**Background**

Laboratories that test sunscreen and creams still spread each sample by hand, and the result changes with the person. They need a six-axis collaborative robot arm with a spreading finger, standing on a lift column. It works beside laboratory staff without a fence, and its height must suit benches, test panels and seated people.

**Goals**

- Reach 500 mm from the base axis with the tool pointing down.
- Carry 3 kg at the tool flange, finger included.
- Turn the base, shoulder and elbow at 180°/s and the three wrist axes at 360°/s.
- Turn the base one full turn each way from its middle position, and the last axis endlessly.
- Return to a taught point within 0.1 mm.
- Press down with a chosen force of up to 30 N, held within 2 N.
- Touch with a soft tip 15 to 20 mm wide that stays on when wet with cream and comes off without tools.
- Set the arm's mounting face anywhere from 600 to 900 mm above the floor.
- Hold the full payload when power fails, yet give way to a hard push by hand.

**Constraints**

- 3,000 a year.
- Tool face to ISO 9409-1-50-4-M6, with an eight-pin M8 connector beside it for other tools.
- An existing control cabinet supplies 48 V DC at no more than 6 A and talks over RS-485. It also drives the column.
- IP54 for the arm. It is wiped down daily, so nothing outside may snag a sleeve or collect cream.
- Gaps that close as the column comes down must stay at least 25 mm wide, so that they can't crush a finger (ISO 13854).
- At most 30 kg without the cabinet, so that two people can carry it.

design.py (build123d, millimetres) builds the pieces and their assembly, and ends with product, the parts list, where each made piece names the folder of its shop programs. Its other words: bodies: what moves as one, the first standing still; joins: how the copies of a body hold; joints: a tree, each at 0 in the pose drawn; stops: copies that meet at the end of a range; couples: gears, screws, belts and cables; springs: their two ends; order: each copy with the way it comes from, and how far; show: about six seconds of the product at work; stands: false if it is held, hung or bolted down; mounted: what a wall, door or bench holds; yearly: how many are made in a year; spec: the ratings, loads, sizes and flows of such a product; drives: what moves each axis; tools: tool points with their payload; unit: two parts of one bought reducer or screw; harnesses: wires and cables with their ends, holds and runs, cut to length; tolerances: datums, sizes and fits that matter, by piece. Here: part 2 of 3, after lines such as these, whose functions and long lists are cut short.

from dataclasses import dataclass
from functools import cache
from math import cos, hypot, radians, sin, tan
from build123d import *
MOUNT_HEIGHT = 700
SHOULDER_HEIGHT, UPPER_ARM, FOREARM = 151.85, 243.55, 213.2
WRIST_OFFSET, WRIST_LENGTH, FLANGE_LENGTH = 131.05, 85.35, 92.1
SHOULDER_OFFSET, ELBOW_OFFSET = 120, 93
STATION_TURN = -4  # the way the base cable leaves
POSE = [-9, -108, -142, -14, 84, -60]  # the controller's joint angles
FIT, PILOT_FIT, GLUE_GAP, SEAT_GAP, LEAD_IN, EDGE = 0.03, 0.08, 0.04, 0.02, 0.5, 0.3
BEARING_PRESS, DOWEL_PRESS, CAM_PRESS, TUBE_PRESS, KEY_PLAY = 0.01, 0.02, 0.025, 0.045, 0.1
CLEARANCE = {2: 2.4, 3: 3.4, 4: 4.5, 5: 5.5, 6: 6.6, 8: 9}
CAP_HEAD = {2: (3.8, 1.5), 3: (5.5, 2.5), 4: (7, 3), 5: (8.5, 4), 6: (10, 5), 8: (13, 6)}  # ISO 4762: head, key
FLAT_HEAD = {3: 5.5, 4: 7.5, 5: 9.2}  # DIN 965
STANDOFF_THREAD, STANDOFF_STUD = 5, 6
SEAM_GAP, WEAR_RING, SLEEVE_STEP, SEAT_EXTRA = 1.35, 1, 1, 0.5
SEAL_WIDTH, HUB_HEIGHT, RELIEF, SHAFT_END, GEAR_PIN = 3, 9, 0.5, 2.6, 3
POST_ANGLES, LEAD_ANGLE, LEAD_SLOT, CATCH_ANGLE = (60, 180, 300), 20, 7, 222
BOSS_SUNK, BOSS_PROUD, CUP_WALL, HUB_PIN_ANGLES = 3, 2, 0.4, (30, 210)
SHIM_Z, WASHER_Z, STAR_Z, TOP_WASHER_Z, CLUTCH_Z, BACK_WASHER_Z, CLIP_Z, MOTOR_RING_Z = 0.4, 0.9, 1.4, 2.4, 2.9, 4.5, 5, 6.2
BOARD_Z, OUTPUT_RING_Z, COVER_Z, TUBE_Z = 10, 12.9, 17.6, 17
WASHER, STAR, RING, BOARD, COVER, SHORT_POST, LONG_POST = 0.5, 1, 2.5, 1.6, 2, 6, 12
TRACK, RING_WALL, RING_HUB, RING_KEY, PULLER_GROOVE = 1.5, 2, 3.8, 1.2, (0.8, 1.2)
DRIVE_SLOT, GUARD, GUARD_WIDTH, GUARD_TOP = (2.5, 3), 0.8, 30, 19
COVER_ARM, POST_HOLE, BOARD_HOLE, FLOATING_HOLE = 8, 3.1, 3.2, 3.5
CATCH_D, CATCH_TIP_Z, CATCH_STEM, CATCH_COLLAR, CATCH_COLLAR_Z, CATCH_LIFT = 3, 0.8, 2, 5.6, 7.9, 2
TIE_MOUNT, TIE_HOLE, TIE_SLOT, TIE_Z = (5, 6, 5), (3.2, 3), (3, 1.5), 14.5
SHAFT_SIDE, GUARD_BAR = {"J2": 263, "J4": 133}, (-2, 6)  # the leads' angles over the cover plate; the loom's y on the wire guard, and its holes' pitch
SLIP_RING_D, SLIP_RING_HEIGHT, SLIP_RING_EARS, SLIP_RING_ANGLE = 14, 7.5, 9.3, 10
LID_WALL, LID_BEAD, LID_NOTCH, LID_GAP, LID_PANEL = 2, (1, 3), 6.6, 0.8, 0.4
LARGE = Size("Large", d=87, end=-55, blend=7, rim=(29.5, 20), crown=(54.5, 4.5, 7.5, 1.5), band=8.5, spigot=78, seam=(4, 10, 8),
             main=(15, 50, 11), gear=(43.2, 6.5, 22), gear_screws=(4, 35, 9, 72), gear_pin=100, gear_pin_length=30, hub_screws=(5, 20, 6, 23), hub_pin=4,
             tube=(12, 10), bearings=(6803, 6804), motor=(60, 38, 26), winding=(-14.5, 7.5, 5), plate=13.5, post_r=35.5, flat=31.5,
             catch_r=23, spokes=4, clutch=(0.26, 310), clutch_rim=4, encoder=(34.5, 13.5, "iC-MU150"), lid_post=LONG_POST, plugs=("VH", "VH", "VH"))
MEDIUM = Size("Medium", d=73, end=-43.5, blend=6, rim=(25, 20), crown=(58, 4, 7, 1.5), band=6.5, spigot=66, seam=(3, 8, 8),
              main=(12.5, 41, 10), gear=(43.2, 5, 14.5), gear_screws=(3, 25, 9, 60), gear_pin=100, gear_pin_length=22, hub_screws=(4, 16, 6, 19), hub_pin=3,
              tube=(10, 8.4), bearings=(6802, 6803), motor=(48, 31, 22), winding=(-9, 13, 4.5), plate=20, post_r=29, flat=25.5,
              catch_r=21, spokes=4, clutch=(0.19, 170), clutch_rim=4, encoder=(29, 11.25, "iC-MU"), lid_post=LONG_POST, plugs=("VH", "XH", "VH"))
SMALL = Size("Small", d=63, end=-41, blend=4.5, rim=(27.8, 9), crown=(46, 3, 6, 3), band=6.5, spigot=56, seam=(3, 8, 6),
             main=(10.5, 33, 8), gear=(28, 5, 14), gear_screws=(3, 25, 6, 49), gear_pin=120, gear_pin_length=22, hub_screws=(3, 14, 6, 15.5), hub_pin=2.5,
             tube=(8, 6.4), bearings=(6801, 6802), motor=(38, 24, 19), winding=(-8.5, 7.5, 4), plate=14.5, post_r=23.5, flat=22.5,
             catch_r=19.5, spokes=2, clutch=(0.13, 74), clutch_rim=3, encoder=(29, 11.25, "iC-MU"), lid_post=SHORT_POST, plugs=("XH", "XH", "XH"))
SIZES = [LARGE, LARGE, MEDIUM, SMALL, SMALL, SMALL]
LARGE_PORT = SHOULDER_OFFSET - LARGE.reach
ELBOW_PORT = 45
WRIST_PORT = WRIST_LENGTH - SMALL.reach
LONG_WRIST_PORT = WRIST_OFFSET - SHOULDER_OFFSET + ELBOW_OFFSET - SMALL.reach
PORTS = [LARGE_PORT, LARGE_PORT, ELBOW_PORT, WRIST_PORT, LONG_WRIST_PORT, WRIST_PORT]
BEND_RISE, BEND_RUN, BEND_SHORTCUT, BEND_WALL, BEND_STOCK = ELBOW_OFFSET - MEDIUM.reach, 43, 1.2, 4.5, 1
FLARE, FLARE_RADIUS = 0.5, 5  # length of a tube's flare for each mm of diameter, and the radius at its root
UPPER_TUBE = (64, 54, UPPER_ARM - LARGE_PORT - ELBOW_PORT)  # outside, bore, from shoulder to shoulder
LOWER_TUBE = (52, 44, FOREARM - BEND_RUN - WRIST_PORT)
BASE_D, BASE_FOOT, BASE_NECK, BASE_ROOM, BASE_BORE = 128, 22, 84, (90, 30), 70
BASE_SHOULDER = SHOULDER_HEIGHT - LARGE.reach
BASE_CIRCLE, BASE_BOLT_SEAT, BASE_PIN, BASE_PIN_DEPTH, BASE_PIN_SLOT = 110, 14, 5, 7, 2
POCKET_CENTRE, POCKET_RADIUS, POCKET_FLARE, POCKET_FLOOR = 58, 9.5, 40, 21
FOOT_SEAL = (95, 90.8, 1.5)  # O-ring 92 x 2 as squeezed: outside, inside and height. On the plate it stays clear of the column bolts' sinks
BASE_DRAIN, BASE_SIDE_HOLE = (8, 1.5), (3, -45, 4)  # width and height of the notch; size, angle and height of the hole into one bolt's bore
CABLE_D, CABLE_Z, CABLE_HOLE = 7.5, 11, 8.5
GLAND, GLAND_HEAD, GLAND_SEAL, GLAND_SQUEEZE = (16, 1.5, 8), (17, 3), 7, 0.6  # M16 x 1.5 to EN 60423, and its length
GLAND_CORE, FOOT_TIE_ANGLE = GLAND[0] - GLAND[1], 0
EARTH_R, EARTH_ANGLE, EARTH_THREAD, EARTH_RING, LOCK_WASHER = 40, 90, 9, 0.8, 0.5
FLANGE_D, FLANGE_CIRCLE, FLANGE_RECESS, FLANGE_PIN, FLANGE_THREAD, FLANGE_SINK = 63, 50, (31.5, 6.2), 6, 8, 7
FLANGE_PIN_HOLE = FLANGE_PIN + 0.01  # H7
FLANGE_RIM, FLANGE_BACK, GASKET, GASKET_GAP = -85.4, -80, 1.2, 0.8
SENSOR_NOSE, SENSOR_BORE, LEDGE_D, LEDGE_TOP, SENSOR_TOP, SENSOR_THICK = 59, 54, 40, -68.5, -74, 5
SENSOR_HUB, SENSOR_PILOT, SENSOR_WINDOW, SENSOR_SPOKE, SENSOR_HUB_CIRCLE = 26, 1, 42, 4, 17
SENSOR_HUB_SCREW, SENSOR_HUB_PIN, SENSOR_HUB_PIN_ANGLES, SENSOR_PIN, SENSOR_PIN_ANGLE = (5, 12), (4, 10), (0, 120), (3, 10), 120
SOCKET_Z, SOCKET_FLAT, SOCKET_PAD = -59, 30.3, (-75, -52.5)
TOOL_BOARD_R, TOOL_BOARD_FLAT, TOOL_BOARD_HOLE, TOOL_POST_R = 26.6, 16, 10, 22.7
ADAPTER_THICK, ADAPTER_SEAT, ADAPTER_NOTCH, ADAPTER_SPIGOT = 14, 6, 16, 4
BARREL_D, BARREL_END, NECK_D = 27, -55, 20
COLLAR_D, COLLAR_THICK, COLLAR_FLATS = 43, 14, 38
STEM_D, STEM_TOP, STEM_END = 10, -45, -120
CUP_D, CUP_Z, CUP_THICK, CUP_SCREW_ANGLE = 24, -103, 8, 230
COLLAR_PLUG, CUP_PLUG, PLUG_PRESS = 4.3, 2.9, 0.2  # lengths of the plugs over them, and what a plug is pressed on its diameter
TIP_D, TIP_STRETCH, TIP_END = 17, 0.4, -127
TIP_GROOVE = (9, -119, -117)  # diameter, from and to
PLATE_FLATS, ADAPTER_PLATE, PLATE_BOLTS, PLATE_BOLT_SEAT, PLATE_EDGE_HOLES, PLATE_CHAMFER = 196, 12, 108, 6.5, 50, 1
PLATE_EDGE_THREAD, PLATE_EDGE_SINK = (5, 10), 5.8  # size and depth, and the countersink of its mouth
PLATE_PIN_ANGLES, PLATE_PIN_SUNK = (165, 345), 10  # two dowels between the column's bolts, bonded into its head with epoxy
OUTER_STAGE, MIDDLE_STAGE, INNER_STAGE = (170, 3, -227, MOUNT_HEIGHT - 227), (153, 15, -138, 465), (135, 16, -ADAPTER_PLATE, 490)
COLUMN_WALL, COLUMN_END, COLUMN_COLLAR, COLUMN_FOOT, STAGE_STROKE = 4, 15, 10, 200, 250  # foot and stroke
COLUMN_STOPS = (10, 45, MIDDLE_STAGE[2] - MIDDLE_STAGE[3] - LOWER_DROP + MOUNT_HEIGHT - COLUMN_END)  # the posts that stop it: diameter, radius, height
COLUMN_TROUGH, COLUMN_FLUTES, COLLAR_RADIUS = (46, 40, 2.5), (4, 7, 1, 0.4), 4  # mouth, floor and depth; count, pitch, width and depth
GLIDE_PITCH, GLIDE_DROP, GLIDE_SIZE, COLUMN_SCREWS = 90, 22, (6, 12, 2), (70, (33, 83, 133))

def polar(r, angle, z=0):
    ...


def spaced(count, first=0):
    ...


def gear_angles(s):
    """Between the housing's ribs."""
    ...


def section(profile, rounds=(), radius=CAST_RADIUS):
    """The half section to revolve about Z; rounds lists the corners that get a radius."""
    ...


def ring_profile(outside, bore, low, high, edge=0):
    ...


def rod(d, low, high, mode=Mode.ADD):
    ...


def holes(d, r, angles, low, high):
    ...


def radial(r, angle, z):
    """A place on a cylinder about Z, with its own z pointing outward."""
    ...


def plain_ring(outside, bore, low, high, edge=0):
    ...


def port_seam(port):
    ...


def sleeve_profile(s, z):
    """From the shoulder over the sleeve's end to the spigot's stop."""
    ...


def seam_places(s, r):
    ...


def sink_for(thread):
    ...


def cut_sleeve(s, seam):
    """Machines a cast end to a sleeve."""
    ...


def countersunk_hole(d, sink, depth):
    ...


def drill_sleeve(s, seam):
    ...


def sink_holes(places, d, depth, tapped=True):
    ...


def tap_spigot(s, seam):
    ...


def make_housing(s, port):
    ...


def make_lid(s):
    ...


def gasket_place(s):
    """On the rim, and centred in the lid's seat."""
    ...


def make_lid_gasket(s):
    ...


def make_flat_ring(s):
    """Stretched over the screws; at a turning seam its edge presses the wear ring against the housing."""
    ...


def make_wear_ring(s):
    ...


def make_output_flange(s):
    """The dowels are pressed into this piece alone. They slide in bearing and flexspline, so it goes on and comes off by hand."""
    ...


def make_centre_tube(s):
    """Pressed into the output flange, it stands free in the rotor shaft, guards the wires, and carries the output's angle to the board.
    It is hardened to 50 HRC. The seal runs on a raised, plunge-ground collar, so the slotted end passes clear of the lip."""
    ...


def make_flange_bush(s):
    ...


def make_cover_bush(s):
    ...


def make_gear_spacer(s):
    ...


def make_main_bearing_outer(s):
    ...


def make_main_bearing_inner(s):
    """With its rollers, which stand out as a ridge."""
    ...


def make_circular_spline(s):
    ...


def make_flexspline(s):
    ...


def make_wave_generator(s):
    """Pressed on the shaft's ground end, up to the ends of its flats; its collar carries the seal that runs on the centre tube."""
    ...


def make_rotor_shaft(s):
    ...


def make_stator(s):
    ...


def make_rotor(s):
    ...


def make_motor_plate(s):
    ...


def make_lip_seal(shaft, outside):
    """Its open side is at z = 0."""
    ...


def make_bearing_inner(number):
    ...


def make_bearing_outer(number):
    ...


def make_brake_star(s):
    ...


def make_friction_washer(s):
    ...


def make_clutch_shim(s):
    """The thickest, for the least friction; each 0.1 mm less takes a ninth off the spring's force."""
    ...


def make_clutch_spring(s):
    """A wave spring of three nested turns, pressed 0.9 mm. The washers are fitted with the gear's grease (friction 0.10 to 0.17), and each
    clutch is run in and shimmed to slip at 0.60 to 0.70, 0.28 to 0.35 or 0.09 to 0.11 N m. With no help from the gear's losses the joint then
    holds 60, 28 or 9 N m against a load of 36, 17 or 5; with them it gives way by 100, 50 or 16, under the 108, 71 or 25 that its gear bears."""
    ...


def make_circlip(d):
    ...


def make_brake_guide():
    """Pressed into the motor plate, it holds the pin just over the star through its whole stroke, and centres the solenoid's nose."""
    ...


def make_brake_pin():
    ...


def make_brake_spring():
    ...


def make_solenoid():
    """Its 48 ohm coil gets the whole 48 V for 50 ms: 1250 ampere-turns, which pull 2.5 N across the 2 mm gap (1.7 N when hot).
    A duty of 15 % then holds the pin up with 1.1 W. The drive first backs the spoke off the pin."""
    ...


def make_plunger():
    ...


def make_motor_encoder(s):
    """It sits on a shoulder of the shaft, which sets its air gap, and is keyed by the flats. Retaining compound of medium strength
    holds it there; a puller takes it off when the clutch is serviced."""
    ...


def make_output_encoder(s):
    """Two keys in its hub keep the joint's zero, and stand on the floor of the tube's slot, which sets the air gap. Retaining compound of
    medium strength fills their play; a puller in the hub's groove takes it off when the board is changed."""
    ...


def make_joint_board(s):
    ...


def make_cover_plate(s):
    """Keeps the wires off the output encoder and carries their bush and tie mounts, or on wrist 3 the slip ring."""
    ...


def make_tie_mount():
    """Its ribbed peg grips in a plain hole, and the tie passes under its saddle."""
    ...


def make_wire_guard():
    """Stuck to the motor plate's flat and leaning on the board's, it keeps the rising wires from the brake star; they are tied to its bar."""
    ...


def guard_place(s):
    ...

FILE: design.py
def make_slip_ring_stator():
    with BuildPart() as stator:
        with BuildSketch():
            SlotCenterToCenter(2 * SLIP_RING_EARS, 5, rotation=SLIP_RING_ANGLE)
        extrude(amount=2)
        rod(SLIP_RING_D, 0, SLIP_RING_HEIGHT)
        rod(SMALL.tube[0] + 0.1, 0, SLIP_RING_HEIGHT - 1, Mode.SUBTRACT)
        holes(CLEARANCE[2], SLIP_RING_EARS, spaced(2, SLIP_RING_ANGLE), 0, 2)
    return stator.part


def make_slip_ring_rotor():
    mouth = TUBE_Z - COVER_Z - COVER
    with BuildPart() as rotor:
        rod(SMALL.tube[0], mouth + 0.4, SLIP_RING_HEIGHT - 1.1)
        rod(SMALL.tube[1] - KEY_PLAY, -5, 0)
        with BuildSketch():  # its two lugs lie in the tube's slot, over the encoder's keys
            Circle(SMALL.tube[0] / 2 - KEY_PLAY)
            Rectangle(SLIP_RING_D, DRIVE_SLOT[0] - KEY_PLAY, mode=Mode.INTERSECT)
        extrude(amount=mouth - DRIVE_SLOT[1] + RING_KEY + 0.4)
    return rotor.part


# ---- Base
BASE_SEAM, GLAND_PLACE = Pos(0, 0, BASE_SHOULDER) * Rot(0, 0, 180), radial(BASE_D / 2, 0, CABLE_Z)


def base_profile():
    (room, ceiling), (seat, _, step) = BASE_ROOM, FOOT_SEAL
    return [(seat, 0, EDGE), (BASE_D, 0, LEAD_IN), (BASE_D, BASE_FOOT), (LARGE.port_d, BASE_NECK), (LARGE.port_d, BASE_SHOULDER),
            *sleeve_profile(LARGE, BASE_SHOULDER), (BASE_BORE, BASE_SHOULDER - SEAT_EXTRA), (BASE_BORE, ceiling, LEAD_IN), (room, ceiling),
            (room, step), (seat, step)]


def make_base():
    bolts = spaced(4, 45)
    with BuildPart() as base:
        revolve(section(base_profile()), Axis.Z)
        with BuildSketch(Plane.XY.offset(POCKET_FLOOR)):  # bolt pockets
            with PolarLocations(POCKET_CENTRE, 4, 45):
                Circle(POCKET_RADIUS)
                (x, y, _), (dx, dy, _) = polar(POCKET_RADIUS, 90 + POCKET_FLARE), polar(20, POCKET_FLARE)
                Polygon((x, -y), (x + dx, -y - dy), (x + dx, y + dy), (x, y), align=None)
        extrude(amount=BASE_NECK, mode=Mode.SUBTRACT)
        holes(CLEARANCE[6], BASE_CIRCLE / 2, bolts, 0, BASE_FOOT)
        holes(CAP_HEAD[6][0] + 1, BASE_CIRCLE / 2, bolts, BASE_BOLT_SEAT, BASE_FOOT)
        sink_holes([Pos(0, BASE_CIRCLE / 2, 0) * Rot(180, 0, 0)], BASE_PIN + FIT, BASE_PIN_DEPTH, tapped=False)
        with BuildSketch():
            with Locations((0, -BASE_CIRCLE / 2)):
                SlotCenterToCenter(BASE_PIN_SLOT, BASE_PIN + 2 * FIT, rotation=90)
        extrude(amount=BASE_PIN_DEPTH, mode=Mode.SUBTRACT)
        sink_holes([Pos(polar(EARTH_R, EARTH_ANGLE, BASE_ROOM[1])) * Rot(180, 0, 0)], 4, EARTH_THREAD)
        holes(TIE_HOLE[0], EARTH_R, [FOOT_TIE_ANGLE], BASE_ROOM[1], BASE_ROOM[1] + TIE_HOLE[1] + 1)
        with Locations(radial(0, *BASE_SIDE_HOLE[1:])):
            rod(BASE_SIDE_HOLE[0], BASE_CIRCLE / 2, BASE_D, Mode.SUBTRACT)
        with BuildSketch():  # a notch from the pin's slot to the outside
            with Locations((0, -BASE_D / 2)):
                SlotCenterToCenter(BASE_D - BASE_CIRCLE, BASE_DRAIN[0], rotation=90)
        extrude(amount=BASE_DRAIN[1], mode=Mode.SUBTRACT)
        with Locations(GLAND_PLACE):
            for d, depth in ((GLAND[0], GLAND[2] + 2), (GLAND_CORE, GLAND[2] + GLAND_SEAL), (CABLE_HOLE, BASE_D / 2)):
                rod(d, -depth, 0, Mode.SUBTRACT)
        drill_sleeve(LARGE, BASE_SEAM)
    return base.part


def make_gland_seal():
    """As squeezed. Loose, its bore is 8: the cable is threaded first, and the screw then presses it onto the jacket."""
    return plain_ring(GLAND_CORE, CABLE_D - GLAND_SQUEEZE, -GLAND[2] - GLAND_SEAL, -GLAND[2] + GLAND_SQUEEZE)


def make_foot_seal():
    """As squeezed between foot and plate. Loose, it is 1 mm wider than its step, and so it stays in the foot's mouth."""
    outside, inside_d, height = FOOT_SEAL
    return plain_ring(outside, inside_d, 0, height)


def make_gland_screw():
    with BuildPart() as screw:
        with BuildSketch(Plane.XY.offset(0.5)):
            RegularPolygon(GLAND_HEAD[0] / 2, 6, major_radius=False, rotation=30)
        extrude(amount=GLAND_HEAD[1])
        rod(GLAND[0], -GLAND[2], 0.5)
        rod(CABLE_HOLE, -GLAND[2], GLAND_HEAD[1] + 0.5, Mode.SUBTRACT)
        fillet(screw.edges().filter_by(GeomType.CIRCLE).sort_by(Axis.Z)[-1], 1.5)
    return screw.part


# ---- Arm tubes and elbow bend
def tube_end(s, d):
    """From the spigot's end over the rest of the flat ring's groove and the flare to the tube, with z from the sleeve's shoulder."""
    lip = s.band + 2
    return [(s.spigot - PILOT_FIT, 0, LEAD_IN), (s.spigot - PILOT_FIT, s.band), (s.sleeve, s.band), (s.sleeve, s.ring_width),
            (s.port_d, s.ring_width), (s.port_d, lip), (d, lip + FLARE * (s.port_d - d))]


def arm_tube_profile(tube, near, far):
    d, bore, length = tube
    return [(bore, 0, LEAD_IN), *tube_end(near, d), *[(p[0], length - p[1], *p[2:]) for p in reversed(tube_end(far, d))], (bore, length, LEAD_IN)]


def far_seam(tube):
    """The upper arm's two joints face the same way, the forearm's opposite ways."""
    return Pos(0, 0, tube[2]) * (Rot(180, 0, 0) if tube is UPPER_TUBE else Rot(0, 180, 0))


def forearm_tie_place(r):
    """A hole for a tie mount, hidden under the wrist's sleeve"""
    return far_seam(LOWER_TUBE) * radial(r, 360 / SMALL.seam[2], SMALL.band / 2)


def make_arm_tube(tube, near, far):
    with BuildPart() as arm:
        revolve(section(arm_tube_profile(tube, near, far), rounds=(7, 8), radius=FLARE_RADIUS), Axis.Z)
        tap_spigot(near, Location())
        tap_spigot(far, far_seam(tube))
        if tube is LOWER_TUBE:
            with Locations(forearm_tie_place(0)):
                rod(TIE_HOLE[0], 0, far.r, Mode.SUBTRACT)
    return arm.part


BEND_SEAMS = [(MEDIUM, Pos(0, 0, BEND_RISE)), (SMALL, port_seam(BEND_RUN))]


@cache
def bend_body(inset):
    """A quarter turn that narrows from the elbow's diameter to the wrist's, with a straight stub at each end."""
    with BuildPart() as bend:
        for angle in range(0, 91, 10):
            share = sin(radians(angle)) ** 2
            shortcut = 4 * BEND_SHORTCUT * share * (1 - share)
            centre = (BEND_RUN - (BEND_RUN - shortcut) * cos(radians(angle)), 0, BEND_RISE - (BEND_RISE - shortcut) * sin(radians(angle)))
            with BuildSketch(Plane(Pos(centre) * Rot(0, -angle, 0) * Rot(0, 0, 30))):
                Circle((MEDIUM.port_d * (1 - share) + SMALL.port_d * share) / 2 - shortcut - inset)
        loft()
        for s, seam in BEND_SEAMS:
            end = bend.faces().filter_by(GeomType.PLANE).sort_by_distance(seam.position)[0]
            extrude(end, s.band + BEND_STOCK + inset, dir=Plane(seam).z_dir)
    return bend.part


def make_elbow_bend():
    with BuildPart() as bend:
        add(bend_body(0))
        add(bend_body(BEND_WALL), mode=Mode.SUBTRACT)
        for s, seam in BEND_SEAMS:
            cut_sleeve(s, seam)
            drill_sleeve(s, seam)
    return bend.part


# ---- Sensor flange
def sensor_housing_profile():
    nose, top = FLANGE_RIM + GASKET_GAP, -SMALL.reach
    return [(SENSOR_NOSE, nose, EDGE), (FLANGE_D, nose, EDGE), (FLANGE_D, top, LEAD_IN), *sleeve_profile(SMALL, top), (SENSOR_BORE, top - SEAT_EXTRA),
            (SENSOR_BORE, LEDGE_TOP), (LEDGE_D, LEDGE_TOP), (LEDGE_D, SENSOR_TOP + RELIEF), (SENSOR_WINDOW, SENSOR_TOP + RELIEF),
            (SENSOR_WINDOW, SENSOR_TOP), (SENSOR_BORE, SENSOR_TOP),
            (SENSOR_BORE, SENSOR_TOP - SENSOR_THICK, LEAD_IN), (SENSOR_NOSE, SENSOR_TOP - SENSOR_THICK)]


def make_sensor_housing():
    with BuildPart() as housing:
        revolve(section(sensor_housing_profile()), Axis.Z)
        holes(CLEARANCE[3], SMALL.post_r, spaced(6, 30), SENSOR_TOP, LEDGE_TOP)
        holes(3, TOOL_POST_R, POST_ANGLES, SENSOR_TOP, LEDGE_TOP)
        holes(SENSOR_PIN[0] + SEAT_GAP, SMALL.post_r, [SENSOR_PIN_ANGLE], SENSOR_TOP, LEDGE_TOP)
        with Locations((SOCKET_FLAT + 2, 0, sum(SOCKET_PAD) / 2)):  # pad of the tool connector
            Box(4, FLANGE_D, SOCKET_PAD[1] - SOCKET_PAD[0], mode=Mode.SUBTRACT)
        with Locations(radial(0, 0, SOCKET_Z)):
            rod(8, 0, FLANGE_D, Mode.SUBTRACT)
        drill_sleeve(SMALL, Pos(0, 0, -SMALL.reach))
    return housing.part


def sensor_profile():
    low, foot = SENSOR_TOP - SENSOR_THICK, FLANGE_BACK - SENSOR_PILOT
    return [(0, foot), (SENSOR_HUB - FIT, foot, EDGE), (SENSOR_HUB - FIT, low), (SENSOR_BORE - PILOT_FIT, low), (SENSOR_BORE - PILOT_FIT, SENSOR_TOP, LEAD_IN), (0, SENSOR_TOP)]


def sensor_windows():
    with BuildSketch() as windows:
        Circle(SENSOR_WINDOW / 2)
        Circle(SENSOR_HUB / 2 + 0.5, mode=Mode.SUBTRACT)
        with PolarLocations(SENSOR_WINDOW / 2, 3):
            Rectangle(SENSOR_WINDOW, SENSOR_SPOKE, mode=Mode.SUBTRACT)
        fillet(windows.vertices(), 3)
    return windows.sketch


def make_sensor_spider():
    """Three spokes carry the tool, and their strain tells force and torque"""
    with BuildPart() as spider:
        revolve(section(sensor_profile()), Axis.Z)
        extrude(Pos(0, 0, SENSOR_TOP) * sensor_windows(), -SENSOR_THICK, mode=Mode.SUBTRACT)
        holes(3, SMALL.post_r, spaced(6, 30), FLANGE_RIM, SENSOR_TOP)
        holes(SENSOR_PIN[0] - DOWEL_PRESS, SMALL.post_r, [SENSOR_PIN_ANGLE], FLANGE_RIM, SENSOR_TOP)
        holes(SENSOR_HUB_SCREW[0], SENSOR_HUB_CIRCLE / 2, POST_ANGLES, FLANGE_RIM, SENSOR_TOP)
        holes(SENSOR_HUB_PIN[0] - DOWEL_PRESS, SENSOR_HUB_CIRCLE / 2, SENSOR_HUB_PIN_ANGLES, FLANGE_RIM, SENSOR_TOP)
    return spider.part


def make_gauge_foil():
    """Two half bridges on each spoke are read against a seventh on the hub, which is as warm as they are and bears no strain."""
    with BuildPart() as foil:
        with BuildSketch():
            Circle(5)
            with PolarLocations(SENSOR_WINDOW / 4, 3):
                Rectangle(SENSOR_WINDOW / 2, SENSOR_SPOKE - 0.5)
        extrude(amount=0.3)
        rod(7, 0, 1.5)  # potted ends of its leads
    return foil.part


def tool_flange_profile():
    face, (recess, depth), neck = -FLANGE_LENGTH, FLANGE_RECESS, SENSOR_NOSE - 0.6
    return [(0, face + depth), (recess, face + depth), (recess, face, LEAD_IN), (FLANGE_D, face, 1), (FLANGE_D, FLANGE_RIM), (neck, FLANGE_RIM),
            (neck, FLANGE_BACK, LEAD_IN), (SENSOR_HUB, FLANGE_BACK, EDGE), (SENSOR_HUB, FLANGE_BACK - SENSOR_PILOT), (0, FLANGE_BACK - SENSOR_PILOT)]


def on_flange(angle):
    return Pos(polar(FLANGE_CIRCLE / 2, angle, -FLANGE_LENGTH)) * Rot(180, 0, 0)


def hub_screw_places(sunk=0):
    return [Pos(polar(SENSOR_HUB_CIRCLE / 2, a, FLANGE_RECESS[1] - FLANGE_LENGTH + sunk)) * Rot(180, 0, 0) for a in POST_ANGLES]


def make_tool_flange():
    """Its three screws carry the torque by friction. The dowels are pressed into the spider alone and slide in here, so nothing is pressed through the spokes."""
    hole = countersunk_hole(SENSOR_HUB_SCREW[0] + 0.3, sink_for(SENSOR_HUB_SCREW[0]), 6)
    with BuildPart() as flange:
        revolve(section(tool_flange_profile()), Axis.Z)
        sink_holes([on_flange(a) for a in spaced(4, 45)], 6, FLANGE_THREAD)
        sink_holes([on_flange(0)], FLANGE_PIN_HOLE, FLANGE_RECESS[1], tapped=False)
        with Locations(*[on_flange(a) for a in (0, *spaced(4, 45))]):
            Cone(0, FLANGE_SINK / 2, FLANGE_SINK / 2, align=(Align.CENTER, Align.CENTER, Align.MAX), mode=Mode.SUBTRACT)
        with Locations(*hub_screw_places()):
            add(hole, mode=Mode.SUBTRACT)
        holes(SENSOR_HUB_PIN[0] + FIT, SENSOR_HUB_CIRCLE / 2, SENSOR_HUB_PIN_ANGLES, -FLANGE_LENGTH, FLANGE_BACK)
    return flange.part


def make_flange_seal():
    return plain_ring(FLANGE_D - 0.4, SENSOR_NOSE - 0.4, 0, GASKET)


def make_tool_board():
    with BuildPart() as board:
        with BuildSketch():
            Circle(TOOL_BOARD_R)
            split(bisect_by=Plane.YZ.offset(TOOL_BOARD_FLAT), keep=Keep.BOTTOM)
            Circle(TOOL_BOARD_HOLE / 2, mode=Mode.SUBTRACT)
            with PolarLocations(TOOL_POST_R, 3, POST_ANGLES[0]):
                Circle(BOARD_HOLE / 2, mode=Mode.SUBTRACT)
        extrude(amount=BOARD)
    return board.part


def make_tool_connector():
    """M8, eight pins, IEC 61076-2-104."""
    with BuildPart() as connector:
        with BuildSketch():
            RegularPolygon(5, 6, major_radius=False)
        extrude(amount=2)
        rod(8, -4, 7)
        rod(5.6, 2.5, 7, Mode.SUBTRACT)
        with Locations((0, 0), *[polar(1.8, a) for a in spaced(7)]):
            rod(0.6, 2.5, 6)
    return connector.part


# ---- Spreading finger
def finger_adapter_profile():
    """The spigot suits ISO 9409-1-50-4-M6, with the play that lets it enter together with the dowel."""
    spigot, end = FLANGE_RECESS[0] - PILOT_FIT, BARREL_END - COLLAR_THICK
    return [(0, STEM_TOP), (STEM_D + 0.05, STEM_TOP), (STEM_D + 0.05, end, LEAD_IN), (NECK_D - FIT, end, LEAD_IN), (NECK_D - FIT, BARREL_END),
            (BARREL_D, BARREL_END), (BARREL_D, -ADAPTER_THICK), (FLANGE_D, -ADAPTER_THICK, LEAD_IN), (FLANGE_D, 0, LEAD_IN), (spigot, 0),
            (spigot, ADAPTER_SPIGOT, LEAD_IN), (0, ADAPTER_SPIGOT)]


def make_finger_adapter():
    with BuildPart() as adapter:
        revolve(section(finger_adapter_profile()), Axis.Z)
        with BuildSketch(Plane.XY.offset(-ADAPTER_SEAT)):
            with PolarLocations(FLANGE_CIRCLE / 2 + 6, 4, 45):
                SlotCenterToCenter(12, ADAPTER_NOTCH)
        extrude(amount=-ADAPTER_THICK, mode=Mode.SUBTRACT)
        holes(CLEARANCE[6], FLANGE_CIRCLE / 2, spaced(4, 45), -ADAPTER_THICK, 0)
        holes(FLANGE_PIN - DOWEL_PRESS, FLANGE_CIRCLE / 2, [0], -ADAPTER_THICK, 0)
        with Locations(radial(0, 0, BARREL_END - COLLAR_THICK / 2)):
            rod(CLEARANCE[5], 0, NECK_D, Mode.SUBTRACT)
    return adapter.part


def finger_collar_profile():
    return ring_profile(COLLAR_D, NECK_D, BARREL_END - COLLAR_THICK, BARREL_END, 1)


def make_finger_collar():
    with BuildPart() as collar:
        revolve(section(finger_collar_profile()), Axis.Z)
        with BuildSketch(Plane.XY.offset(BARREL_END)):  # finger flats
            with PolarLocations(COLLAR_FLATS / 2 + 3, 4, 45):
                Rectangle(6, 24)
        extrude(amount=-COLLAR_THICK + 4, mode=Mode.SUBTRACT)
        with Locations(radial(0, 0, BARREL_END - COLLAR_THICK / 2)):
            rod(5, 0, COLLAR_D, Mode.SUBTRACT)
    return collar.part


def finger_stem_profile():
    return ring_profile(STEM_D, 0, STEM_END, STEM_TOP, LEAD_IN)


def make_finger_stem():
    with BuildPart() as stem:
        revolve(section(finger_stem_profile()), Axis.Z)
        revolve(section(ring_profile(TIP_D, *TIP_GROOVE)), Axis.Z, mode=Mode.SUBTRACT)
    return stem.part


def finger_cup_profile():
    return ring_profile(CUP_D, STEM_D + 0.05, CUP_Z, CUP_Z + CUP_THICK, LEAD_IN)


def make_finger_cup():
    with BuildPart() as cup:
        revolve(section(finger_cup_profile()), Axis.Z)
        with Locations(radial(0, CUP_SCREW_ANGLE, CUP_Z + CUP_THICK / 2)):
            rod(3, 0, CUP_D, Mode.SUBTRACT)
    return cup.part


def make_bolt_plug():
    """It fills a notch of the adapter flush, and grips the bolt's head."""
    with BuildPart() as plug:
        with BuildSketch(Plane.XY.offset(-ADAPTER_THICK)):
            with Locations((FLANGE_CIRCLE / 2 + 6, 0)):
                SlotCenterToCenter(12, ADAPTER_NOTCH)
        extrude(amount=ADAPTER_THICK - ADAPTER_SEAT)
        revolve(section(finger_adapter_profile()), Axis.Z, mode=Mode.INTERSECT)
        holes(CAP_HEAD[6][0] - PLUG_PRESS, FLANGE_CIRCLE / 2, [0], -ADAPTER_SEAT - 6, -ADAPTER_SEAT)
    return plug.part


def make_screw_plug(d, length):
    """Pressed into the thread over a sunk set screw."""
    return plain_ring(d + PLUG_PRESS, 0, 0, length)


def fingertip_skin():
    with BuildPart() as skin:
        revolve(section(ring_profile(TIP_D, 0, TIP_END, CUP_Z), rounds=(1,), radius=7), Axis.Z)
    return skin.part


def fingertip_room():
    """Its bead lies in the stem's groove, so that it stays on when wet with cream."""
    with BuildPart() as room:
        rod(STEM_D - TIP_STRETCH, STEM_END, CUP_Z)
        revolve(section(ring_profile(TIP_D, *TIP_GROOVE)), Axis.Z, mode=Mode.SUBTRACT)
    return room.part


def make_fingertip():
    with BuildPart() as tip:
        add(fingertip_skin())
        add(fingertip_room(), mode=Mode.SUBTRACT)
    return tip.part


# ---- Lift column
def column_bolt_places():
    return [polar(PLATE_BOLTS / 2, a) for a in spaced(4, 20)]


def plate_edge_places():
    """Two threads for accessories over each face of the column."""
    return [Rot(0, 0, a) * Pos(0, y, 0) * radial(PLATE_FLATS / 2, 0, -ADAPTER_PLATE / 2)
            for a in spaced(4, 45) for y in (-PLATE_EDGE_HOLES / 2, PLATE_EDGE_HOLES / 2)]


def make_adapter_plate():
    """A hole and a slot in its underside take the column's dowels: the hole places it, and the slot clocks it whatever their distance."""
    hole, slot = (polar(PLATE_BOLTS / 2, a, -ADAPTER_PLATE) for a in PLATE_PIN_ANGLES)
    with BuildPart() as plate:
        with BuildSketch():
            RegularPolygon(PLATE_FLATS / 2, 8, major_radius=False, rotation=22.5)
        extrude(amount=-ADAPTER_PLATE)
        chamfer(plate.edges().group_by(Axis.Z)[-1], PLATE_CHAMFER)
        chamfer(plate.edges().group_by(Axis.Z)[0], LEAD_IN)
        holes(6, BASE_CIRCLE / 2, spaced(4, 45), -ADAPTER_PLATE, 0)
        holes(BASE_PIN - DOWEL_PRESS, BASE_CIRCLE / 2, spaced(2, 90), -ADAPTER_PLATE, 0)
        sink_holes([Pos(hole) * Rot(180, 0, 0)], BASE_PIN + FIT, BASE_PIN_DEPTH, tapped=False)
        with BuildSketch(Plane(slot)):
            SlotCenterToCenter(BASE_PIN_SLOT, BASE_PIN + 2 * FIT, rotation=PLATE_PIN_ANGLES[1])
        extrude(amount=BASE_PIN_DEPTH, mode=Mode.SUBTRACT)
        with Locations(*column_bolt_places()):
            CounterBoreHole(CLEARANCE[6] / 2, CAP_HEAD[6][0] / 2 + 0.5, PLATE_BOLT_SEAT)
        sink_holes(plate_edge_places(), *PLATE_EDGE_THREAD)
        with Locations(*plate_edge_places()):
            Cone(0, PLATE_EDGE_SINK / 2, PLATE_EDGE_SINK / 2, align=(Align.CENTER, Align.CENTER, Align.MAX), mode=Mode.SUBTRACT)
    return plate.part


def column_outline(stage, grow=0, radius=0):
    """A square with cut corners, and a shallow trough down each face."""
    (mouth, floor, depth), face = COLUMN_TROUGH, stage[0] / 2 + grow
    with BuildSketch() as outline:
        Rectangle(2 * face, 2 * face, rotation=45)
        chamfer(outline.vertices(), max(stage[1] + 0.6 * grow, 1))
        with PolarLocations(face, 4, 45):
            Polygon((0, -mouth / 2), (0, mouth / 2), (-depth, floor / 2), (-depth, -floor / 2), align=None, mode=Mode.SUBTRACT)
        if radius:
            fillet(outline.vertices(), radius)
    return outline.sketch


def glide_places(stage):
    return [Rot(0, 0, a) * Pos(0, y, 0) * radial(stage[0] / 2, 0, stage[2] - GLIDE_DROP)
            for a in spaced(4, 45) for y in (-GLIDE_PITCH / 2, GLIDE_PITCH / 2)]


def make_glide_plug(tight=2 * FIT):
    with BuildPart() as plug:
        with BuildSketch():
            SlotOverall(GLIDE_SIZE[1] + tight, GLIDE_SIZE[0] + tight)
        extrude(amount=-GLIDE_SIZE[2])
    return plug.part

def make_column_stage(stage, outer=None):
    flats, _, top, length = stage
    plug = make_glide_plug(tight=0)
    with BuildPart() as tube:
        extrude(Pos(0, 0, top) * column_outline(stage), -length)
        hollow_top = top - COLUMN_END if stage is INNER_STAGE else top
        extrude(Pos(0, 0, hollow_top) * column_outline(stage, -COLUMN_WALL), COLUMN_WALL - length, mode=Mode.SUBTRACT)
        with BuildSketch(Plane.XY.offset(top)):  # fine flutes in each trough
            with PolarLocations(flats / 2 - COLUMN_TROUGH[2], 4, 45):
                with GridLocations(0, COLUMN_FLUTES[1], 1, COLUMN_FLUTES[0]):
                    Rectangle(2 * COLUMN_FLUTES[3], COLUMN_FLUTES[2])
        extrude(amount=-length, mode=Mode.SUBTRACT)
        if outer:  # glide pads at the foot
            gap = (outer[0] - flats) / 2 - COLUMN_WALL - 0.1
            with BuildSketch(Plane.XY.offset(top - length)):
                with PolarLocations(flats / 2 + gap / 2, 4, 45):
                    with Locations((0, GLIDE_PITCH / 2), (0, -GLIDE_PITCH / 2)):
                        Rectangle(gap, 10)
            extrude(amount=120)
        else:
            with BuildSketch(Plane.XY.offset(top - length)):
                RectangleRounded(COLUMN_FOOT, COLUMN_FOOT, 8, rotation=45)
                with PolarLocations(COLUMN_FOOT * 0.64, 4):
                    Circle(CLEARANCE[8] / 2, mode=Mode.SUBTRACT)
            extrude(amount=COLUMN_END)
            post_d, post_r, post_height = COLUMN_STOPS
            with BuildSketch(Plane.XY.offset(top - length + COLUMN_END)):  # the middle tube comes down on these posts
                with PolarLocations(post_r, 4, 45):
                    Circle(post_d / 2)
            extrude(amount=post_height)
            with Locations(*[Rot(0, 0, -45) * Pos(0, COLUMN_SCREWS[0], 0) * radial(flats / 2, 0, top - drop) for drop in COLUMN_SCREWS[1]]):
                rod(FLAT_HEAD[3], -1, 0, Mode.SUBTRACT)  # sunk heads of its own screws
                rod(2.5, -2.5, 0, Mode.SUBTRACT)
        if stage is INNER_STAGE:
            with Locations(*column_bolt_places()):
                rod(6, hollow_top, top, Mode.SUBTRACT)
            holes(BASE_PIN + FIT, PLATE_BOLTS / 2, PLATE_PIN_ANGLES, top - PLATE_PIN_SUNK, top)
        else:
            with Locations(*glide_places(stage)):
                add(plug, mode=Mode.SUBTRACT)
    return tube.part


def make_column_collar(stage, inner):
    with BuildPart() as collar:
        extrude(Pos(0, 0, stage[2]) * column_outline(stage, 1, COLLAR_RADIUS), COLUMN_COLLAR)
        fillet(collar.edges().group_by(Axis.Z)[-1], 2.5)
        extrude(Pos(0, 0, stage[2]) * column_outline(stage, FIT - COLUMN_WALL), -COLUMN_COLLAR)
        extrude(Pos(0, 0, stage[2]) * column_outline(inner, 0.2), COLUMN_COLLAR, both=True, mode=Mode.SUBTRACT)
    return collar.part


# ---- Standard parts
def key_socket(across, top, depth):
    with BuildSketch(Plane.XY.offset(top)) as socket:
        RegularPolygon(across / 2, 6, major_radius=False)
    extrude(socket.sketch, -depth, mode=Mode.SUBTRACT)


def make_cap_screw(d, length):
    head, key = CAP_HEAD[d]
    with BuildPart() as screw:
        revolve(section([(0, -length), (d, -length, 0.12 * d), (d, 0), (head, 0), (head, d, 0.1 * d), (0, d)]), Axis.Z)
        key_socket(key, d, 0.55 * d)
    return screw.part


def make_flat_screw(d, length):
    head = FLAT_HEAD[d]
    with BuildPart() as screw:
        revolve(section([(0, -length), (d, -length, 0.1 * d), (d, (d - head) / 2), (head, 0), (0, 0)]), Axis.Z)
        key_socket(0.5 * d + 0.5, 0, 0.35 * d)
    return screw.part


def make_button_screw():
    with BuildPart() as screw:  # ISO 7380 M3x6
        revolve(section([(0, -6), (3, -6, 0.35), (3, 0), (5.7, 0), (5.7, 0.25), (5.2, 0.66), (2.6, 1.65), (0, 1.65)]), Axis.Z)
        key_socket(2, 1.65, 1.1)
    return screw.part


def make_set_screw(d, length):
    with BuildPart() as screw:
        revolve(section([(0, -length), (d, -length, 0.12 * d), (d, 0), (0, 0)]), Axis.Z)
        key_socket(d / 2, 0, d / 2)
    return screw.part


def make_dowel(d, length):
    return plain_ring(d, 0, 0, length, d / 10)


def make_lock_washer():
    return plain_ring(8, 4.3, 0, LOCK_WASHER)  # DIN 6798 A 4.3, its teeth pressed flat


def make_standoff(length, stud):
    with BuildPart() as standoff:
        with BuildSketch():
            RegularPolygon(2.5, 6, major_radius=False, rotation=30)
        extrude(amount=length)
        rod(3, -stud, 0)
        rod(3, length - STANDOFF_THREAD, length, Mode.SUBTRACT)
    return standoff.part


# ---- Where the joints stand: the frame of each housing, and of the output that turns in it
FLIP = Rot(180, 0, 0)
STATION = Pos(0, 0, MOUNT_HEIGHT) * Rot(0, 0, STATION_TURN)


def chain():
    outputs = [STATION * Pos(0, 0, SHOULDER_HEIGHT) * Rot(0, 0, 180)]
    housings = [outputs[0] * Rot(0, 0, POSE[0])]
    outputs.append(housings[0] * port_seam(SHOULDER_OFFSET))
    housings.append(outputs[1] * Rot(0, 0, POSE[1] + 90))
    housings.append(housings[1] * Pos(UPPER_ARM, 0, 0) * Rot(0, 0, 180))
    outputs.append(housings[2] * Rot(0, 0, POSE[2] + 180))
    housings.append(outputs[2] * Pos(FOREARM, 0, -ELBOW_OFFSET) * Rot(0, 180, 0))
    for j, zero in ((3, -90), (4, 0)):
        outputs.append(housings[j] * Rot(0, 0, zero - POSE[j]))
        housings.append(outputs[j] * Pos(0, 0, -SMALL.reach) * port_seam(PORTS[j + 1]).inverse())
    outputs.append(housings[5] * Rot(0, 0, -POSE[5]))
    return housings, outputs


HOUSING, OUTPUT = chain()
BEND = OUTPUT[2] * Pos(0, 0, -ELBOW_OFFSET)
SENSOR = OUTPUT[5]
TOOL = SENSOR * Pos(0, 0, -FLANGE_LENGTH)
EARTH = STATION * Pos(polar(EARTH_R, EARTH_ANGLE, BASE_ROOM[1] - EARTH_RING)) * FLIP
SLIP_RING = HOUSING[5] * Pos(0, 0, SMALL.cover_top)
CATCHES = [HOUSING[j] * Rot(0, 0, CATCH_ANGLE) * Pos(s.catch_r, 0, s.plate) for j, s in enumerate(SIZES)]
TIE_MOUNTS = [*[HOUSING[j] * Rot(0, 0, a) * Pos(s.tie_r, 0, s.cover_top) for j, s in enumerate(SIZES[:5]) for a in SHAFT_SIDE.values()],
              STATION * Rot(0, 0, FOOT_TIE_ANGLE) * Pos(EARTH_R, 0, BASE_ROOM[1]) * Rot(0, 0, 90) * FLIP,
              BEND * port_seam(BEND_RUN) * forearm_tie_place(LOWER_TUBE[1] / 2) * FLIP]
LINKS = ["base", "shoulder link", "upper arm", "forearm", "wrist link 1", "wrist link 2", "flange"]
HOUSING_LINK = [LINKS[k] for k in (1, 2, 2, 3, 4, 5)]
OUTPUT_LINK = [LINKS[k] for k in (0, 1, 3, 4, 5, 6)]
HOUSING_NAMES = ["Large housing-1", "Large housing-2", "Medium housing-1", "Small housing-1", "Long small housing-1", "Small housing-2"]
SEAMS = [  # size, frame, link, the piece with the sleeve
    (LARGE, STATION * BASE_SEAM, LINKS[0], "Base-1"),
    (LARGE, HOUSING[0] * port_seam(PORTS[0]), LINKS[1], HOUSING_NAMES[0]),
    (LARGE, HOUSING[1] * port_seam(PORTS[1]), LINKS[2], HOUSING_NAMES[1]),
    (MEDIUM, HOUSING[2] * port_seam(PORTS[2]), LINKS[2], HOUSING_NAMES[2]),
    (MEDIUM, BEND * Pos(0, 0, BEND_RISE), LINKS[3], "Elbow bend-1"),
    (SMALL, BEND * port_seam(BEND_RUN), LINKS[3], "Elbow bend-1"),
    (SMALL, HOUSING[3] * port_seam(PORTS[3]), LINKS[3], HOUSING_NAMES[3]),
    (SMALL, HOUSING[4] * port_seam(PORTS[4]), LINKS[4], HOUSING_NAMES[4]),
    (SMALL, HOUSING[5] * port_seam(PORTS[5]), LINKS[5], HOUSING_NAMES[5]),
    (SMALL, SENSOR * Pos(0, 0, -SMALL.reach), LINKS[6], "Sensor housing-1"),
]


def up(z):
    return [Pos(0, 0, z)]


def circle_of(r, angles, z, turn=Location()):
    return [Rot(0, 0, a) * Pos(r, 0, z) * turn for a in angles]


def placed(frame, piece, places):
    return [frame * place * piece for place in places]


def inside(s, piece, places=(Location(),), frames=HOUSING):
    """A piece in every joint of one size."""
    return [copy for frame, size in zip(frames, SIZES) if size is s for copy in placed(frame, piece, places)]


def on_posts(s, piece, z):
    return inside(s, piece, circle_of(s.post_r, POST_ANGLES, z))


def at_seams(s, piece, places=(Location(),)):
    return [copy for size, frame, _, _ in SEAMS if size is s for copy in placed(frame, piece, places)]


def washer_places(s):
    return [Pos(0, 0, s.plate + z) for z in (WASHER_Z, TOP_WASHER_Z, BACK_WASHER_Z)]


def at_catches(piece, z=0):
    return [frame * Pos(0, 0, z) * piece for frame in CATCHES]


if __name__ == "__main__":
    assembly = Compound(children=[
        STATION * make_column_stage(OUTER_STAGE),  # Column outer tube-1
        STATION * make_column_stage(MIDDLE_STAGE, OUTER_STAGE),  # Column middle tube-1
        STATION * make_column_stage(INNER_STAGE, MIDDLE_STAGE),  # Column inner tube-1
        STATION * make_column_collar(OUTER_STAGE, MIDDLE_STAGE),  # Column lower collar-1
        STATION * make_column_collar(MIDDLE_STAGE, INNER_STAGE),  # Column upper collar-1
        *placed(STATION, make_glide_plug(), glide_places(OUTER_STAGE) + glide_places(MIDDLE_STAGE)),  # Column glide
        STATION * make_adapter_plate(),  # Adapter plate-1
        *placed(STATION * Pos(0, 0, -PLATE_BOLT_SEAT), make_cap_screw(6, 16), map(Pos, column_bolt_places())),  # Plate bolt
        *placed(STATION, make_dowel(BASE_PIN, 16), circle_of(BASE_CIRCLE / 2, spaced(2, 90), -10)),  # Base dowel
        *placed(STATION, make_dowel(BASE_PIN, 16), circle_of(PLATE_BOLTS / 2, PLATE_PIN_ANGLES, -ADAPTER_PLATE - PLATE_PIN_SUNK)),  # Plate dowel
        STATION * make_base(),  # Base-1
        STATION * make_foot_seal(),  # Foot seal-1
        *placed(STATION, make_cap_screw(6, 25), circle_of(BASE_CIRCLE / 2, spaced(4, 45), BASE_BOLT_SEAT)),  # Base bolt
        STATION * GLAND_PLACE * make_gland_seal(),  # Gland seal-1
        STATION * GLAND_PLACE * make_gland_screw(),  # Gland screw-1
        EARTH * make_lock_washer(),  # Earth washer-1
        EARTH * Pos(0, 0, LOCK_WASHER) * make_cap_screw(4, 8),  # Earth screw-1
        *inside(LARGE, make_housing(LARGE, LARGE_PORT)),  # Large housing
        HOUSING[1] * port_seam(LARGE_PORT) * make_arm_tube(UPPER_TUBE, LARGE, MEDIUM),  # Upper arm tube-1
        HOUSING[2] * make_housing(MEDIUM, ELBOW_PORT),  # Medium housing-1
        BEND * make_elbow_bend(),  # Elbow bend-1
        BEND * port_seam(BEND_RUN) * make_arm_tube(LOWER_TUBE, SMALL, SMALL),  # Forearm tube-1
        *placed(Location(), make_housing(SMALL, WRIST_PORT), HOUSING[3::2]),  # Small housing
        HOUSING[4] * make_housing(SMALL, LONG_WRIST_PORT),  # Long small housing-1
        *inside(LARGE, make_lid(LARGE)),  # Large lid
        *inside(LARGE, make_lid_gasket(LARGE), [gasket_place(LARGE)]),  # Large lid gasket
        *on_posts(LARGE, make_button_screw(), LARGE.lid_seat + LID_WALL),  # Large lid screw
        *at_seams(LARGE, make_flat_ring(LARGE)),  # Large flat ring
        *at_seams(LARGE, make_flat_screw(*LARGE.seam[:2]), seam_places(LARGE, LARGE.sleeve / 2 - 0.15)),  # Large seam screw
        *inside(LARGE, make_wear_ring(LARGE), frames=OUTPUT),  # Large wear ring
        *inside(LARGE, make_output_flange(LARGE), frames=OUTPUT),  # Large output flange
        *inside(LARGE, make_centre_tube(LARGE), frames=OUTPUT),  # Large centre tube
        *inside(LARGE, make_flange_bush(LARGE), [Pos(0, 0, LARGE.hub_head_z) * FLIP], OUTPUT),  # Large flange bush
        *inside(LARGE, make_cover_bush(LARGE), up(LARGE.cover_top), HOUSING[:5]),  # Large cover bush
        *inside(LARGE, make_cap_screw(*LARGE.hub_screws[:2]), circle_of(LARGE.hub_screws[3] / 2, spaced(LARGE.hub_screws[2]), LARGE.hub_head_z, FLIP), OUTPUT),  # Large hub screw
        *inside(LARGE, make_dowel(LARGE.hub_pin, LARGE.hub_pin_length), circle_of(LARGE.hub_screws[3] / 2, HUB_PIN_ANGLES, LARGE.hub_head_z), OUTPUT),  # Large hub dowel
        *inside(LARGE, make_main_bearing_inner(LARGE), frames=OUTPUT),  # Large main bearing inner
        *inside(LARGE, make_main_bearing_outer(LARGE)),  # Large main bearing outer
        *inside(LARGE, make_gear_spacer(LARGE)),  # Large gear spacer
        *inside(LARGE, make_cap_screw(*LARGE.gear_screws[:2]), circle_of(LARGE.gear_screws[3] / 2, gear_angles(LARGE), LARGE.gear_head_z, FLIP)),  # Large gear screw
        *inside(LARGE, make_dowel(GEAR_PIN, LARGE.gear_pin_length), circle_of(LARGE.gear_screws[3] / 2, [LARGE.gear_pin], LARGE.gear_pin_z)),  # Large gear dowel
        *inside(LARGE, make_circular_spline(LARGE)),  # Large circular spline
        *inside(LARGE, make_flexspline(LARGE), frames=OUTPUT),  # Large flexspline
        *inside(LARGE, make_wave_generator(LARGE)),  # Large wave generator
        *inside(LARGE, make_lip_seal(LARGE.shaft, LARGE.seal_d), up(LARGE.deck + RELIEF)),  # Large shaft seal
        *inside(LARGE, make_rotor_shaft(LARGE)),  # Large rotor shaft
        *inside(LARGE, make_lip_seal(LARGE.tube_track, LARGE.tube_seal_d), up(LARGE.tube_seal_z - SEAL_WIDTH)),  # Large tube seal
        *inside(LARGE, make_bearing_inner(LARGE.bearings[0]), up(LARGE.front_z)),  # Large front bearing inner
        *inside(LARGE, make_bearing_outer(LARGE.bearings[0]), up(LARGE.front_z)),  # Large front bearing outer
        *inside(LARGE, make_bearing_inner(LARGE.bearings[1]), up(LARGE.rear_z)),  # Large rear bearing inner
        *inside(LARGE, make_bearing_outer(LARGE.bearings[1]), up(LARGE.rear_z)),  # Large rear bearing outer
        *inside(LARGE, make_stator(LARGE)),  # Large stator
        *inside(LARGE, make_rotor(LARGE)),  # Large rotor
        *inside(LARGE, make_motor_plate(LARGE)),  # Large motor plate
        *inside(LARGE, make_clutch_shim(LARGE), up(LARGE.plate + SHIM_Z)),  # Large clutch shim
        *inside(LARGE, make_friction_washer(LARGE), washer_places(LARGE)),  # Large friction washer
        *inside(LARGE, make_brake_star(LARGE), up(LARGE.plate + STAR_Z)),  # Large brake star
        *inside(LARGE, make_clutch_spring(LARGE), up(LARGE.plate + CLUTCH_Z)),  # Large clutch spring
        *inside(LARGE, make_circlip(LARGE.shaft), up(LARGE.clip_z)),  # Large circlip
        *inside(LARGE, make_circlip(LARGE.cam_seat), up(LARGE.spline_z - 1)),  # Large cam circlip
        *inside(LARGE, make_motor_encoder(LARGE), [Pos(0, 0, LARGE.shaft_top) * FLIP]),  # Large motor encoder
        *inside(LARGE, make_output_encoder(LARGE), up(LARGE.plate + OUTPUT_RING_Z), OUTPUT),  # Large output encoder
        *on_posts(LARGE, make_standoff(BOARD_Z, 8), LARGE.plate),  # Large board standoff
        *inside(LARGE, make_joint_board(LARGE), up(LARGE.plate + BOARD_Z)),  # Large joint board
        *on_posts(LARGE, make_standoff(SHORT_POST, STANDOFF_STUD), LARGE.plate + BOARD_Z + BOARD),  # Large cover standoff
        *inside(LARGE, make_cover_plate(LARGE), up(LARGE.plate + COVER_Z)),  # Large cover plate
        *on_posts(LARGE, make_standoff(LARGE.lid_post, STANDOFF_STUD), LARGE.cover_top),  # Large lid standoff
        *inside(MEDIUM, make_lid(MEDIUM)),  # Medium lid
        *inside(MEDIUM, make_lid_gasket(MEDIUM), [gasket_place(MEDIUM)]),  # Medium lid gasket
        *on_posts(MEDIUM, make_button_screw(), MEDIUM.lid_seat + LID_WALL),  # Medium lid screw
        *at_seams(MEDIUM, make_flat_ring(MEDIUM)),  # Medium flat ring
        *at_seams(MEDIUM, make_flat_screw(*MEDIUM.seam[:2]), seam_places(MEDIUM, MEDIUM.sleeve / 2 - 0.15)),  # Medium seam screw
        *inside(MEDIUM, make_wear_ring(MEDIUM), frames=OUTPUT),  # Medium wear ring
        *inside(MEDIUM, make_output_flange(MEDIUM), frames=OUTPUT),  # Medium output flange
        *inside(MEDIUM, make_centre_tube(MEDIUM), frames=OUTPUT),  # Medium centre tube
        *inside(MEDIUM, make_flange_bush(MEDIUM), [Pos(0, 0, MEDIUM.hub_head_z) * FLIP], OUTPUT),  # Medium flange bush
        *inside(MEDIUM, make_cover_bush(MEDIUM), up(MEDIUM.cover_top), HOUSING[:5]),  # Medium cover bush
        *inside(MEDIUM, make_cap_screw(*MEDIUM.hub_screws[:2]), circle_of(MEDIUM.hub_screws[3] / 2, spaced(MEDIUM.hub_screws[2]), MEDIUM.hub_head_z, FLIP), OUTPUT),  # Medium hub screw
        *inside(MEDIUM, make_dowel(MEDIUM.hub_pin, MEDIUM.hub_pin_length), circle_of(MEDIUM.hub_screws[3] / 2, HUB_PIN_ANGLES, MEDIUM.hub_head_z), OUTPUT),  # Medium hub dowel
        *inside(MEDIUM, make_main_bearing_inner(MEDIUM), frames=OUTPUT),  # Medium main bearing inner
        *inside(MEDIUM, make_main_bearing_outer(MEDIUM)),  # Medium main bearing outer
        *inside(MEDIUM, make_gear_spacer(MEDIUM)),  # Medium gear spacer
        *inside(MEDIUM, make_cap_screw(*MEDIUM.gear_screws[:2]), circle_of(MEDIUM.gear_screws[3] / 2, gear_angles(MEDIUM), MEDIUM.gear_head_z, FLIP)),  # Medium gear screw
        *inside(MEDIUM, make_dowel(GEAR_PIN, MEDIUM.gear_pin_length), circle_of(MEDIUM.gear_screws[3] / 2, [MEDIUM.gear_pin], MEDIUM.gear_pin_z)),  # Medium gear dowel
        *inside(MEDIUM, make_circular_spline(MEDIUM)),  # Medium circular spline
        *inside(MEDIUM, make_flexspline(MEDIUM), frames=OUTPUT),  # Medium flexspline
        *inside(MEDIUM, make_wave_generator(MEDIUM)),  # Medium wave generator
        *inside(MEDIUM, make_lip_seal(MEDIUM.shaft, MEDIUM.seal_d), up(MEDIUM.deck + RELIEF)),  # Medium shaft seal
        *inside(MEDIUM, make_rotor_shaft(MEDIUM)),  # Medium rotor shaft
        *inside(MEDIUM, make_lip_seal(MEDIUM.tube_track, MEDIUM.tube_seal_d), up(MEDIUM.tube_seal_z - SEAL_WIDTH)),  # Medium tube seal
        *inside(MEDIUM, make_bearing_inner(MEDIUM.bearings[0]), up(MEDIUM.front_z)),  # Medium front bearing inner
        *inside(MEDIUM, make_bearing_outer(MEDIUM.bearings[0]), up(MEDIUM.front_z)),  # Medium front bearing outer
        *inside(MEDIUM, make_bearing_inner(MEDIUM.bearings[1]), up(MEDIUM.rear_z)),  # Medium rear bearing inner
        *inside(MEDIUM, make_bearing_outer(MEDIUM.bearings[1]), up(MEDIUM.rear_z)),  # Medium rear bearing outer
        *inside(MEDIUM, make_stator(MEDIUM)),  # Medium stator
        *inside(MEDIUM, make_rotor(MEDIUM)),  # Medium rotor
        *inside(MEDIUM, make_motor_plate(MEDIUM)),  # Medium motor plate
        *inside(MEDIUM, make_clutch_shim(MEDIUM), up(MEDIUM.plate + SHIM_Z)),  # Medium clutch shim
        *inside(MEDIUM, make_friction_washer(MEDIUM), washer_places(MEDIUM)),  # Medium friction washer
        *inside(MEDIUM, make_brake_star(MEDIUM), up(MEDIUM.plate + STAR_Z)),  # Medium brake star
        *inside(MEDIUM, make_clutch_spring(MEDIUM), up(MEDIUM.plate + CLUTCH_Z)),  # Medium clutch spring
        *inside(MEDIUM, make_circlip(MEDIUM.shaft), up(MEDIUM.clip_z)),  # Medium circlip
        *inside(MEDIUM, make_circlip(MEDIUM.cam_seat), up(MEDIUM.spline_z - 1)),  # Medium cam circlip
        *inside(MEDIUM, make_motor_encoder(MEDIUM), [Pos(0, 0, MEDIUM.shaft_top) * FLIP]),  # Medium motor encoder
        *inside(MEDIUM, make_output_encoder(MEDIUM), up(MEDIUM.plate + OUTPUT_RING_Z), OUTPUT),  # Medium output encoder
        *on_posts(MEDIUM, make_standoff(BOARD_Z, 8), MEDIUM.plate),  # Medium board standoff
        *inside(MEDIUM, make_joint_board(MEDIUM), up(MEDIUM.plate + BOARD_Z)),  # Medium joint board
        *on_posts(MEDIUM, make_standoff(SHORT_POST, STANDOFF_STUD), MEDIUM.plate + BOARD_Z + BOARD),  # Medium cover standoff
        *inside(MEDIUM, make_cover_plate(MEDIUM), up(MEDIUM.plate + COVER_Z)),  # Medium cover plate
        *on_posts(MEDIUM, make_standoff(MEDIUM.lid_post, STANDOFF_STUD), MEDIUM.cover_top),  # Medium lid standoff
        *inside(SMALL, make_lid(SMALL)),  # Small lid
        *inside(SMALL, make_lid_gasket(SMALL), [gasket_place(SMALL)]),  # Small lid gasket
        *on_posts(SMALL, make_button_screw(), SMALL.lid_seat + LID_WALL),  # Small lid screw
        *at_seams(SMALL, make_flat_ring(SMALL)),  # Small flat ring
        *at_seams(SMALL, make_flat_screw(*SMALL.seam[:2]), seam_places(SMALL, SMALL.sleeve / 2 - 0.15)),  # Small seam screw
        *inside(SMALL, make_wear_ring(SMALL), frames=OUTPUT),  # Small wear ring
        *inside(SMALL, make_output_flange(SMALL), frames=OUTPUT),  # Small output flange
        *inside(SMALL, make_centre_tube(SMALL), frames=OUTPUT),  # Small centre tube
        *inside(SMALL, make_flange_bush(SMALL), [Pos(0, 0, SMALL.hub_head_z) * FLIP], OUTPUT),  # Small flange bush
        *inside(SMALL, make_cover_bush(SMALL), up(SMALL.cover_top), HOUSING[:5]),  # Small cover bush
        *inside(SMALL, make_cap_screw(*SMALL.hub_screws[:2]), circle_of(SMALL.hub_screws[3] / 2, spaced(SMALL.hub_screws[2]), SMALL.hub_head_z, FLIP), OUTPUT),  # Small hub screw
        *inside(SMALL, make_dowel(SMALL.hub_pin, SMALL.hub_pin_length), circle_of(SMALL.hub_screws[3] / 2, HUB_PIN_ANGLES, SMALL.hub_head_z), OUTPUT),  # Small hub dowel
        *inside(SMALL, make_main_bearing_inner(SMALL), frames=OUTPUT),  # Small main bearing inner
        *inside(SMALL, make_main_bearing_outer(SMALL)),  # Small main bearing outer
        *inside(SMALL, make_gear_spacer(SMALL)),  # Small gear spacer
        *inside(SMALL, make_cap_screw(*SMALL.gear_screws[:2]), circle_of(SMALL.gear_screws[3] / 2, gear_angles(SMALL), SMALL.gear_head_z, FLIP)),  # Small gear screw
        *inside(SMALL, make_dowel(GEAR_PIN, SMALL.gear_pin_length), circle_of(SMALL.gear_screws[3] / 2, [SMALL.gear_pin], SMALL.gear_pin_z)),  # Small gear dowel
        *inside(SMALL, make_circular_spline(SMALL)),  # Small circular spline
        *inside(SMALL, make_flexspline(SMALL), frames=OUTPUT),  # Small flexspline
        *inside(SMALL, make_wave_generator(SMALL)),  # Small wave generator
        *inside(SMALL, make_lip_seal(SMALL.shaft, SMALL.seal_d), up(SMALL.deck + RELIEF)),  # Small shaft seal
        *inside(SMALL, make_rotor_shaft(SMALL)),  # Small rotor shaft
        *inside(SMALL, make_lip_seal(SMALL.tube_track, SMALL.tube_seal_d), up(SMALL.tube_seal_z - SEAL_WIDTH)),  # Small tube seal
        *inside(SMALL, make_bearing_inner(SMALL.bearings[0]), up(SMALL.front_z)),  # Small front bearing inner
        *inside(SMALL, make_bearing_outer(SMALL.bearings[0]), up(SMALL.front_z)),  # Small front bearing outer
        *inside(SMALL, make_bearing_inner(SMALL.bearings[1]), up(SMALL.rear_z)),  # Small rear bearing inner
        *inside(SMALL, make_bearing_outer(SMALL.bearings[1]), up(SMALL.rear_z)),  # Small rear bearing outer
        *inside(SMALL, make_stator(SMALL)),  # Small stator
        *inside(SMALL, make_rotor(SMALL)),  # Small rotor
        *inside(SMALL, make_motor_plate(SMALL)),  # Small motor plate
        *inside(SMALL, make_clutch_shim(SMALL), up(SMALL.plate + SHIM_Z)),  # Small clutch shim
        *inside(SMALL, make_friction_washer(SMALL), washer_places(SMALL)),  # Small friction washer
        *inside(SMALL, make_brake_star(SMALL), up(SMALL.plate + STAR_Z)),  # Small brake star
        *inside(SMALL, make_clutch_spring(SMALL), up(SMALL.plate + CLUTCH_Z)),  # Small clutch spring
        *inside(SMALL, make_circlip(SMALL.shaft), up(SMALL.clip_z)),  # Small circlip
        *inside(SMALL, make_circlip(SMALL.cam_seat), up(SMALL.spline_z - 1)),  # Small cam circlip
        *inside(SMALL, make_motor_encoder(SMALL), [Pos(0, 0, SMALL.shaft_top) * FLIP]),  # Small motor encoder
        *inside(SMALL, make_output_encoder(SMALL), up(SMALL.plate + OUTPUT_RING_Z), OUTPUT),  # Small output encoder
        *on_posts(SMALL, make_standoff(BOARD_Z, 8), SMALL.plate),  # Small board standoff
        *inside(SMALL, make_joint_board(SMALL), up(SMALL.plate + BOARD_Z)),  # Small joint board
        *on_posts(SMALL, make_standoff(SHORT_POST, STANDOFF_STUD), SMALL.plate + BOARD_Z + BOARD),  # Small cover standoff
        *inside(SMALL, make_cover_plate(SMALL), up(SMALL.plate + COVER_Z)),  # Small cover plate
        *on_posts(SMALL, make_standoff(SMALL.lid_post, STANDOFF_STUD), SMALL.cover_top),  # Small lid standoff
        *placed(Location(), make_wire_guard(), [frame * guard_place(s) for frame, s in zip(HOUSING, SIZES)]),  # Wire guard
        *placed(Location(), make_tie_mount(), TIE_MOUNTS),  # Tie mount
        *at_catches(make_brake_guide()),  # Brake guide
        *at_catches(make_brake_pin()),  # Brake pin
        *at_catches(make_brake_spring(), CATCH_COLLAR_Z),  # Brake spring
        *at_catches(make_plunger(), CATCH_COLLAR_Z),  # Solenoid plunger
        *at_catches(make_solenoid(), BOARD_Z + BOARD),  # Brake solenoid
        SLIP_RING * make_slip_ring_stator(),  # Slip ring stator-1
        SENSOR * Pos(0, 0, SMALL.cover_top) * make_slip_ring_rotor(),  # Slip ring rotor-1
